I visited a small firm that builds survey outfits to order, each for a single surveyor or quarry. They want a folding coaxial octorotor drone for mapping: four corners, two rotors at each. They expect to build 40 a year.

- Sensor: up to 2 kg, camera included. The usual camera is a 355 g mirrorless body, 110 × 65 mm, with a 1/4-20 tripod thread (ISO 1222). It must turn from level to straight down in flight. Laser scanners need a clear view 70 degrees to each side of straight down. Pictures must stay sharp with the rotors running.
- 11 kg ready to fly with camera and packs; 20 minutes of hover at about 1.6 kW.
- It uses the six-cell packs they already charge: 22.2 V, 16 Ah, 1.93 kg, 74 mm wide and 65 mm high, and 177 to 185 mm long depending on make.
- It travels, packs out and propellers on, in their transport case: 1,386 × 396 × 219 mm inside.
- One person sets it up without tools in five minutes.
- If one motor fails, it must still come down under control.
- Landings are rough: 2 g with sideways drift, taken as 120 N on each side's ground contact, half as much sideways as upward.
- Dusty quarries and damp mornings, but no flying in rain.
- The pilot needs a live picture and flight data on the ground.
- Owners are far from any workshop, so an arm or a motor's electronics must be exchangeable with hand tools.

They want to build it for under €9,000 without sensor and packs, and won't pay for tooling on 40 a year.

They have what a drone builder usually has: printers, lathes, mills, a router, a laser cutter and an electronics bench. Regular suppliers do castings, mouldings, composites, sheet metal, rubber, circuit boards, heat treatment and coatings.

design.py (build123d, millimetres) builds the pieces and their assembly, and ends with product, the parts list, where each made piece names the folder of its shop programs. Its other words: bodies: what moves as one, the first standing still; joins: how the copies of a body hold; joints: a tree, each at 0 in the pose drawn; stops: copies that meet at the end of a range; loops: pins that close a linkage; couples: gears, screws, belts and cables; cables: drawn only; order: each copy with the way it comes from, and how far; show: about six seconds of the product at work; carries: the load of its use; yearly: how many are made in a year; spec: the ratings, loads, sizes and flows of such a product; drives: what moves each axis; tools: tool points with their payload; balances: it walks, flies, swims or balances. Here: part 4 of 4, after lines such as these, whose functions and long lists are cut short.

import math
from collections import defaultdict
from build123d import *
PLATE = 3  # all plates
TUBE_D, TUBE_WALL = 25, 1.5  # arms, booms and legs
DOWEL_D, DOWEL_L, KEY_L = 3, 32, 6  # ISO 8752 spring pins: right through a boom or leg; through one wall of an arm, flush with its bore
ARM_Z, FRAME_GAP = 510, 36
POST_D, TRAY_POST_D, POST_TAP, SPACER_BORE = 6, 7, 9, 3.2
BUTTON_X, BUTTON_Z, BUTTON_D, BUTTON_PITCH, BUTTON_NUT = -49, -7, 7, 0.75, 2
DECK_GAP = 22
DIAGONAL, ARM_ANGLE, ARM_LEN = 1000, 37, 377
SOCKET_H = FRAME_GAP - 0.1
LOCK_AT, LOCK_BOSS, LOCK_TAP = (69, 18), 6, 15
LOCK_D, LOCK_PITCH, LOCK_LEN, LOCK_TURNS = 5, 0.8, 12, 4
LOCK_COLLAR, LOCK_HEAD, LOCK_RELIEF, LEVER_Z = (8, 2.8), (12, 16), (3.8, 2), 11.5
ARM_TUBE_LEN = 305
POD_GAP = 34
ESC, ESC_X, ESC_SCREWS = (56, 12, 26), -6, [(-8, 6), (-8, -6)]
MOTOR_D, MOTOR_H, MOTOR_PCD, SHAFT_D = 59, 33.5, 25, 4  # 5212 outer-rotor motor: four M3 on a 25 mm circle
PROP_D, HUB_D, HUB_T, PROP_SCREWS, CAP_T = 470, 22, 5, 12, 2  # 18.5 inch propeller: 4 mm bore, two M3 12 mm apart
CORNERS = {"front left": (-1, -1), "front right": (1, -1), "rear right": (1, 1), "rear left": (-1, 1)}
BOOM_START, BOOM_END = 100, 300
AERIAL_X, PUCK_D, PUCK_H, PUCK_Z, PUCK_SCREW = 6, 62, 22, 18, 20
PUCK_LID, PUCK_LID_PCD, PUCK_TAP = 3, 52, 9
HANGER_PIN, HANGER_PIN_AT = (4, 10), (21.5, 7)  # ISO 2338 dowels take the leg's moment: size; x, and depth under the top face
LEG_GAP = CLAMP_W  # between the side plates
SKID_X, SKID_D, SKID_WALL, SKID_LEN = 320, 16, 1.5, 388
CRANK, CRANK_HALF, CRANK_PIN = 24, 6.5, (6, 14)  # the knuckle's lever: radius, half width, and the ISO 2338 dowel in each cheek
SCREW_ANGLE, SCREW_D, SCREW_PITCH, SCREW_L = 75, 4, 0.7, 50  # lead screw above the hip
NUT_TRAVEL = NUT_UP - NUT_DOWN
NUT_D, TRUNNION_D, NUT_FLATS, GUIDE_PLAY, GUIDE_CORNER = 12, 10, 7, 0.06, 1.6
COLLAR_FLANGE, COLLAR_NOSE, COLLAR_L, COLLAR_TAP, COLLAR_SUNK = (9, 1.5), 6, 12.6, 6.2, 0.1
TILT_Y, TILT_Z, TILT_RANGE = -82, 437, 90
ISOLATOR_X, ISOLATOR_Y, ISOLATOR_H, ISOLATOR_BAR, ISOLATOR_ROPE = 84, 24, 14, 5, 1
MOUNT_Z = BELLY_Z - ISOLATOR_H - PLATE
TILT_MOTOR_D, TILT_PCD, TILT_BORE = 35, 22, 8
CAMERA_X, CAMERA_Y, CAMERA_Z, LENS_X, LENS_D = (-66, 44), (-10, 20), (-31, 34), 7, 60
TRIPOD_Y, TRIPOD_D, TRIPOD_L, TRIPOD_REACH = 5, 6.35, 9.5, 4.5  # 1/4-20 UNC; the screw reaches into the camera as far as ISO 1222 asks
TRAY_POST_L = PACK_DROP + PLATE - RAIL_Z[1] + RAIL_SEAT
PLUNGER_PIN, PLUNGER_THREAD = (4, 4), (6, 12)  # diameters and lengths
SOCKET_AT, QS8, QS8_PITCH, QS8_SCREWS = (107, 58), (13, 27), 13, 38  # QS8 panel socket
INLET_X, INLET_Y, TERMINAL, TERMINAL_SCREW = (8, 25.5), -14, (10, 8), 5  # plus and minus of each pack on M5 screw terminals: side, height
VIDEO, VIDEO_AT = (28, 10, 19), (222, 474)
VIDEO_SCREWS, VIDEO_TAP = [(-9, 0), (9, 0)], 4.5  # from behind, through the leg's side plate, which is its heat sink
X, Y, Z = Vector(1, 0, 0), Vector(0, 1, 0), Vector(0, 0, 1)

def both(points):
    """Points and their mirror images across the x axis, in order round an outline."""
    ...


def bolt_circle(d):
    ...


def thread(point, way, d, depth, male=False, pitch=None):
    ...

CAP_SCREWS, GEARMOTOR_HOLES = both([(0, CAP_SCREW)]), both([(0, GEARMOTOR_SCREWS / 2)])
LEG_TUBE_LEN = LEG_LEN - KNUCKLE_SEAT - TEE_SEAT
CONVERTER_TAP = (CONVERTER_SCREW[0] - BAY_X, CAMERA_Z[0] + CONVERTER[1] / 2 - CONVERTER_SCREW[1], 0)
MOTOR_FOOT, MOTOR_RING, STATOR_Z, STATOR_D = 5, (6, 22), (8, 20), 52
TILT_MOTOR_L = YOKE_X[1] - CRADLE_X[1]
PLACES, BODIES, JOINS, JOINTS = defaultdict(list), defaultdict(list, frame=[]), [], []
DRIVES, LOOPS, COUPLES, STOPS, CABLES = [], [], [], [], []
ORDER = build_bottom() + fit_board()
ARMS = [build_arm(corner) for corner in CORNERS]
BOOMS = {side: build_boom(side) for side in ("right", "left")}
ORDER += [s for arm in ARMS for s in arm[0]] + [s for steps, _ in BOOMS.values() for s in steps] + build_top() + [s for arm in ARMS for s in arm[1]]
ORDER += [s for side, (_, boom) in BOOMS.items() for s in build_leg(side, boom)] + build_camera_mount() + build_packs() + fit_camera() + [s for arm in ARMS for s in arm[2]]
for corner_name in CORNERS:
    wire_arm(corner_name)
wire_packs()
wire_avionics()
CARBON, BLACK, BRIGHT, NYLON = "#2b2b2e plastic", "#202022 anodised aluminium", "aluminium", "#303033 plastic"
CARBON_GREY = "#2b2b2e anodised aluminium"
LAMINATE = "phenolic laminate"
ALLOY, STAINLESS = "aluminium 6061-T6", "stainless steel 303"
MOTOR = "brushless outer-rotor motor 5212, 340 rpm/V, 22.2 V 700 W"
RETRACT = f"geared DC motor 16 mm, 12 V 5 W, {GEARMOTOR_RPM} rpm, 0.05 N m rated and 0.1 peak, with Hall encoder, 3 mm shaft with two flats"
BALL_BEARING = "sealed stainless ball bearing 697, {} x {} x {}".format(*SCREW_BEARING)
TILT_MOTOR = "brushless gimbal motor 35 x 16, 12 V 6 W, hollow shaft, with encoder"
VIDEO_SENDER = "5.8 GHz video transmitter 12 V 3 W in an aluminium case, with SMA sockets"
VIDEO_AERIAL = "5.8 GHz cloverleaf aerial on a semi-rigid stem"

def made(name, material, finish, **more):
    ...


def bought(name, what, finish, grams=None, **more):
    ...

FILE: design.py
def carbon_tube(name, grams, length, d=TUBE_D, wall=TUBE_WALL, drilled=True):
    """A stock size, which its supplier cuts and drills. It is fitted with jointing compound, which with its coat keeps the carbon from the aluminium."""
    what = f"roll-wrapped carbon fibre tube {d} x {d - 2 * wall:g}, 70 GPa, 3K twill, clear-coated, cut to {length}" + " and cross-drilled" * drilled
    return bought(name, what, CARBON, grams, material="carbon fibre")


def end_threads(length, d=3):
    return [thread((0, 0, 0), Z, d, POST_TAP), thread((0, 0, length), -Z, d, POST_TAP)]


PIECES = [
    *[made(name, ALLOY, CARBON_GREY) for name in ("Top plate", "Bottom plate", "Pod plate", "Hanger plate")],
    *[made(name, LAMINATE, CARBON) for name in ("End panel", "Deck", "Autopilot tray", "Pack tray", "Mount plate")],
    carbon_tube("Arm tube", 52, ARM_TUBE_LEN),
    carbon_tube("Boom tube", 34, BOOM_END - BOOM_START),
    carbon_tube("Leg tube", 65, LEG_TUBE_LEN),
    carbon_tube("Skid tube", 41, SKID_LEN, SKID_D, SKID_WALL, drilled=False),
    *[made(name, "PA12", NYLON) for name in ("Sensor cover", "Aerial foot", "Pod nose", "Pod tail", "Aerial mount", "Skid tee", "Camera cradle", "Camera stop", "Tray frame", "Pack stop")],
    *[made(name, ALLOY, BLACK) for name in ("Tube clamp", "Deck spacer", "Lock lever")],
    made("Frame post", ALLOY, BLACK, threads=end_threads(FRAME_GAP)),
    made("Deck post", ALLOY, BLACK, threads=end_threads(DECK_GAP)),
    made("Pod post", ALLOY, BRIGHT, threads=end_threads(POD_GAP)),
    made("Leg post", ALLOY, BLACK, threads=end_threads(LEG_GAP)),
    made("Tray post", ALLOY, BLACK, threads=end_threads(TRAY_POST_L)),
    made("Arm pivot", STAINLESS, "stainless steel", threads=end_threads(FRAME_GAP, 4)),
    made("Hip pin", STAINLESS, "stainless steel", threads=end_threads(LEG_GAP, 4)),
    made("Tilt pin", STAINLESS, "stainless steel"),
    made("Arm socket", ALLOY, BLACK, threads=[thread((*LOCK_AT, s * SOCKET_H / 2), -s * Z, LOCK_D, LOCK_TAP) for s in (1, -1)]),
    made("Lock screw", "alloy steel 42CrMo4", "#1e1e20 zinc steel", threads=[thread((0, 0, -PLATE - LOCK_LEN), Z, LOCK_D, LOCK_LEN + PLATE - LOCK_COLLAR[1] - LOCK_RELIEF[1], male=True)]),
    *[made(name, ALLOY, BLACK) for name in ("Pod cheek", "Boom socket", "Hanger block", "Leg side plate", "Motor block", "Leg knuckle", "Retract link", "Yoke cheek")],
    made("Retract nut", "phosphor bronze", "bronze", threads=[thread((-NUT_D / 2, 0, 0), X, SCREW_D, NUT_D)]),
    made("Thrust collar", "phosphor bronze", "bronze", threads=[thread((0, 0, 0), Z, SCREW_D, COLLAR_TAP)]),
    made("Thrust cap", "stainless steel 304", "stainless steel"),
    made("Hip bush", "acetal (POM)", "black plastic"),
    made("Thrust washer", "acetal (POM)", "black plastic"),
    made("Deck pad", "foam", "#3a3a40 rubber"),
    made("Power board", "FR4", "green"),
    bought("Motor base", MOTOR, BRIGHT, 32, material="aluminium", threads=[thread((*p, 0), Z, 3, MOTOR_FOOT + 1) for p in bolt_circle(MOTOR_PCD)]),
    bought("Motor stator", MOTOR, "copper", 92),
    bought("Motor bearing", MOTOR, "steel", 2.5),
    bought("Motor bell", MOTOR, BRIGHT, 28, material="aluminium", threads=[thread((s * PROP_SCREWS / 2, 0, MOTOR_H), -Z, 3, 7) for s in (1, -1)]),
    bought("Motor magnet ring", MOTOR, "#141414 paint", 48),
    bought("Propeller CCW", "carbon propeller 18.5 x 6.3 inch, counter-clockwise", "#48484a plastic", 36, material="carbon fibre"),
    bought("Propeller CW", "carbon propeller 18.5 x 6.3 inch, clockwise", "#48484a plastic", 36, material="carbon fibre"),
    bought("Propeller cap", "propeller cover plate, 12 mm hole spacing", BRIGHT, 1.5, material="aluminium"),
    bought("Speed controller", "brushless speed controller 6S 60 A with input capacitors and MR60 phase socket", "black plastic", 42, threads=[thread((*p, 0), -Z, 3, 6) for p in ESC_SCREWS]),
    bought("Retract motor", RETRACT, "steel", 35, threads=[thread((*p, 0), Z, 2, 6) for p in GEARMOTOR_HOLES]),
    bought("Retract motor shaft", RETRACT, "steel", 0.6, material="steel"),
    bought("Lead screw", f"ROD M{SCREW_D}x{SCREW_L}", "stainless steel"),
    bought("Tilt stator", TILT_MOTOR, BLACK, 34, threads=[thread((*p, 0), Z, 3, 5) for p in bolt_circle(TILT_PCD)]),
    bought("Tilt rotor", TILT_MOTOR, "#5c5450 paint", 28, threads=[thread((*p, TILT_MOTOR_L), -Z, 3, 6) for p in bolt_circle(TILT_PCD)]),
    bought("Tilt bearing outer", "BEARING 695", "steel"),
    bought("Tilt bearing inner", "BEARING 695", "steel"),
    bought("Screw bearing outer", BALL_BEARING, "steel", 3.5),
    bought("Screw bearing inner", BALL_BEARING, "steel", 1.5),
    bought("Isolator", "compact wire-rope isolator, 1 mm rope, 9 N/mm, M3", "stainless steel", 4, threads=[thread((0, 0, 0), Z, 3, ISOLATOR_BAR), thread((0, 0, ISOLATOR_H), -Z, 3, ISOLATOR_BAR)]),
    bought("Damper", "hollow silicone damping ball 12 x 6, 0.5 N/mm, for 5 mm holes", "#b02a22 rubber", 0.5, material="silicone"),
    bought("Camera", "24 MP mirrorless mapping camera with 20 mm lens and its own cell", "#151517 plastic", 355, threads=[thread((LENS_X, TRIPOD_Y, CAMERA_Z[0]), Z, TRIPOD_D, 7, pitch=1.27)]),
    bought("Tripod screw", f"camera screw 1/4-20 x {TRIPOD_L}", "stainless steel", 4, threads=[thread((0, 0, 0), -Z, TRIPOD_D, TRIPOD_L, male=True, pitch=1.27)]),
    bought("Pack", "lithium polymer battery pack 6S 22.2 V 16 Ah 15C, with balance lead", "#38383a plastic", 1930),  # no circuit inside: its fuse and the cell monitor guard it
    bought("Pack fuse", "MIDI fuse 125 A 32 V in a covered holder", "black plastic", 38),
    bought("Lead clamp", "screw-down nylon cable clamp 6 mm", "black plastic", 1, material="PA6"),
    bought("Cell monitor", "cell protection monitor for two 6S balance leads, with thermistor and alarm", "black plastic", 16),
    bought("Pack strap", "hook-and-loop cinch strap 20 x 400, with buckle", "#1a1a1a fabric", 8, material="fabric"),
    bought("Pack socket", "QS8 panel socket 150 A", "black plastic", 24, threads=[thread((*p, 0), Z, 3, 5.5) for p in both([(0, QS8_SCREWS / 2)])]),
    bought("Pack plug", "QS8-S anti-spark plug 150 A", "#2038a0 plastic", 19),
    bought("Board terminal", "brass board screw terminal M5, 16 solder pins, 150 A", "tinned brass", 6, material="brass", threads=[thread((0, 0, TERMINAL[1]), -Z, TERMINAL_SCREW, TERMINAL[1] - 0.5)]),
    bought("Lead lug", "right-angle copper cable lug 10 mm2 x M5, crimped and sleeved", "copper", 5, material="copper"),
    bought("Phase plug", "MR60 three-pole plug 60 A", "yellow plastic", 5),
    bought("Controller socket", "XT60 cable socket 60 A", "yellow plastic", 3.5),
    bought("Tray plunger", "indexing plunger M6, 4 mm pin, with rest position", "stainless steel", 8, threads=[thread((0, 0, 0), -Z, *PLUNGER_THREAD, male=True)]),
    bought("Video lead clip", "rubber-lined steel P-clip 7 mm", "#1e1e20 zinc steel", 2),
    bought("Motor socket", "XT60 right-angle board socket 60 A", "yellow plastic", 3.5),
    bought("Motor plug", "XT60 plug 60 A", "yellow plastic", 3.5),
    bought("Power module", "power module 6S: 200 A Hall current sensor and fused 5 V 3 A supply", "black plastic", 26),
    bought("Board spacer", "nylon spacer 3.2 x 6 x 6", "white plastic", 0.2, material="PA6"),
    bought("Autopilot", "autopilot 5 V 2 W with two inertial units and two redundant supply inputs", "#474c54 plastic", 38),
    bought("Telemetry radio", "900 MHz telemetry radio 5 V 4 W", "#5a626c plastic", 24),
    bought("Control receiver", "2.4 GHz control receiver 5 V", "black plastic", 12),
    bought("Remote receiver", "2.4 GHz remote receiver 3.3 V", "black plastic", 6),
    bought("Barometer", "barometer module 5 V", "black plastic", 6),
    bought("Satellite aerial", "satellite receiver puck 5 V with compass", "#2a2a2c plastic", 45, threads=[thread((*p, 0), Z, 3, PUCK_TAP) for p in both([(0, PUCK_SCREW)])]),
    bought("Radio whip", "stub aerial with coaxial lead", "black plastic", 3),
    bought("Telemetry aerial", "900 MHz gooseneck aerial with a non-magnetic brass neck", "black rubber", 32),
    bought("Tilt driver", "brushless gimbal driver 12 V 1.5 A", "black plastic", 12),
    bought("Retract driver", "two-channel retract driver 12 V 2 A with encoder inputs and current limit", "black plastic", 12),
    bought("Pack display", "status display 5 V", "#1a1e2c plastic", 14),
    bought("Safety button", "lit safety push button 7 mm, 5 V", "red plastic", 3, threads=[thread((0, 0, 0), -Z, BUTTON_D, 8, male=True, pitch=BUTTON_PITCH)]),
    bought("Button nut", "panel nut M7 x 0.75", "steel", 0.6, threads=[thread((0, 0, 0), Z, BUTTON_D, BUTTON_NUT, pitch=BUTTON_PITCH)]),
    bought("Video coupler", "video and supply filter 12 V 1 A", "#252527 plastic", 12),
    bought("Video converter", "HDMI to composite converter 12 V", "#252527 plastic", 10, threads=[thread(CONVERTER_TAP, Z, 3, 4.5)]),
    bought("Shutter trigger", "opto-isolated camera trigger 5 V with exposure feedback", "#252527 plastic", 3),
    bought("Video transmitter", VIDEO_SENDER, BLACK, 18, threads=[thread((x, VIDEO[1] / 2, z), -Y, 3, VIDEO_TAP) for x, z in VIDEO_SCREWS]),
    bought("Video aerial stem", VIDEO_AERIAL, "#d8261c plastic", 5),
    bought("Video aerial cap", VIDEO_AERIAL, "#55585e plastic", 6),
    bought("Coax plug", VIDEO_SENDER, "brass", 3, material="brass"),
    bought("Skid cushion", "sponge rubber skid cap 15.5 x 30 x 28", "#353535 rubber", 7, material="rubber"),
    bought("Cord grip", "split rubber cable grommet for a 22 mm bore", "black rubber", 3, material="rubber"),
    bought("Yoke grommet", "rubber grommet 8 x 11 x 2", "black rubber", 0.4, material="rubber"),
    bought("Boom grommet", "split rubber grommet 4 x 7 x 2", "black rubber", 0.2, material="rubber"),
    bought("Frame grommet", "rubber grommet 9 x 12 x 3", "black rubber", 0.6, material="rubber"),

    bought("Socket edging", "rubber edge grommet for 3 mm sheet, 118 long", "black rubber", 1.3, material="rubber"),
    bought("Lock pellet", "nylon locking pellet 2 x 4.5", "white plastic", 0.02, material="PA6"),
    bought("Spring pin", f"slotted spring pin ISO 8752 {DOWEL_D} x {DOWEL_L}", "stainless steel", 1.1, material="stainless steel"),
    bought("Key pin", f"slotted spring pin ISO 8752 {DOWEL_D} x {KEY_L}", "stainless steel", 0.2, material="stainless steel"),
    bought("Hanger dowel", "ISO2338 {}x{}".format(*HANGER_PIN), "stainless steel"),
    bought("Crank pin", "ISO2338 {}x{}".format(*CRANK_PIN), "stainless steel"),
    bought("Lock nut M3", "ISO10511 M3", "stainless steel"),
    bought("Nut M6", "ISO4032 M6", "stainless steel"),
    bought("Jam nut M4", "ISO4035 M4", "stainless steel"),
    bought("Washer M3", "ISO7089 M3", "stainless steel"),
    bought("Washer M4", "ISO7089 M4", "stainless steel"),
    bought("Wave washer M5", "DIN137 M5", "stainless steel"),
    bought("Tapping screw", "TAPPING 2.9x9.5", "stainless steel"),
    bought("Small tapping screw", "TAPPING 2.2x9.5", "stainless steel"),
    *[bought(f"Bright screw {size}", f"ISO7380 {size}", "stainless steel") for size in ("M3x6", "M3x10")],
    bought("Cap screw M3x12", "ISO4762 M3x12", "stainless steel"),
    bought("Cap screw M3x40", "ISO4762 M3x40", "#1e1e20 stainless steel"),  # blackened A2, as it passes through the leg's carbon
    *[bought(f"Screw {size}", f"ISO7380 {size}", "#1e1e20 zinc steel") for size in ("M3x6", "M3x8", "M3x16", "M5x8")],
    bought("Screw M4x10", "ISO7380 M4x10 with thread lock patch", "#1e1e20 zinc steel"),  # of the pivots, whose grip is short
    *[bought(f"Cap screw {size}", f"ISO4762 {size}", "#1e1e20 zinc steel") for size in ("M2x6", "M3x8", "M3x16", "M3x25", "M3x35", "M3x45", "M3x50")],
]


def rotors(degrees):
    return {f"{level} rotor {corner}": degrees for corner in CORNERS for level in ("upper", "lower")}


def legs(travel):
    return {"right nut": travel, "left nut": travel}


def stowed(turns):
    """Blades along the arms after so many turns, and the locks backed off."""
    return {name: angle + 360 * turns * ("rotor" in name) for joint in JOINTS for name, angle in joint.get("after", {}).items()}


product = {
    "name": "Folding coaxial octorotor mapping drone",
    "yearly": 40,
    "pieces": {name: entry for piece in PIECES for name, entry in piece.items()},
    "bodies": dict(BODIES),
    "joins": JOINS,
    "joints": JOINTS,
    "stops": STOPS,
    "loops": LOOPS,
    "couples": COUPLES,
    "drives": DRIVES,
    "cables": CABLES,
    "order": ORDER,
    "tools": [{"on": "Mount plate-1", "at": [0, TILT_Y, MOUNT_Z], "payload_kg": 2}],
    "carries": [{"on": ["Mount plate-1"], "newtons": 20}],
    "balances": True,
    "show": [
        {"move": {**rotors(1260), **legs(NUT_TRAVEL)}, "seconds": 1.75, "steady": True},
        {"move": {**rotors(2160), "camera tilt": TILT_RANGE}, "seconds": 1.25, "steady": True},
        {"move": {**rotors(3420), **legs(0), "camera tilt": 0}, "seconds": 1.75, "steady": True},
        {"move": stowed(10), "seconds": 0.75},
        {"move": {f"fold {corner}": ARM_ANGLE for corner in CORNERS}, "seconds": 1},
    ],
    "spec": {
        "grams": 11000,
        "volts": 22.2, "watts": 1600, "run_hours": 0.33,  # in hover
        "loads": [{"on": "Pod plate-2", "newtons": 68, "way": [0, 0, 1]},  # full thrust of one pair of rotors
                  {"on": "Skid tee-1", "newtons": 120, "way": [0.45, 0, 0.9]}],  # a 2 g landing with drift
    },
}
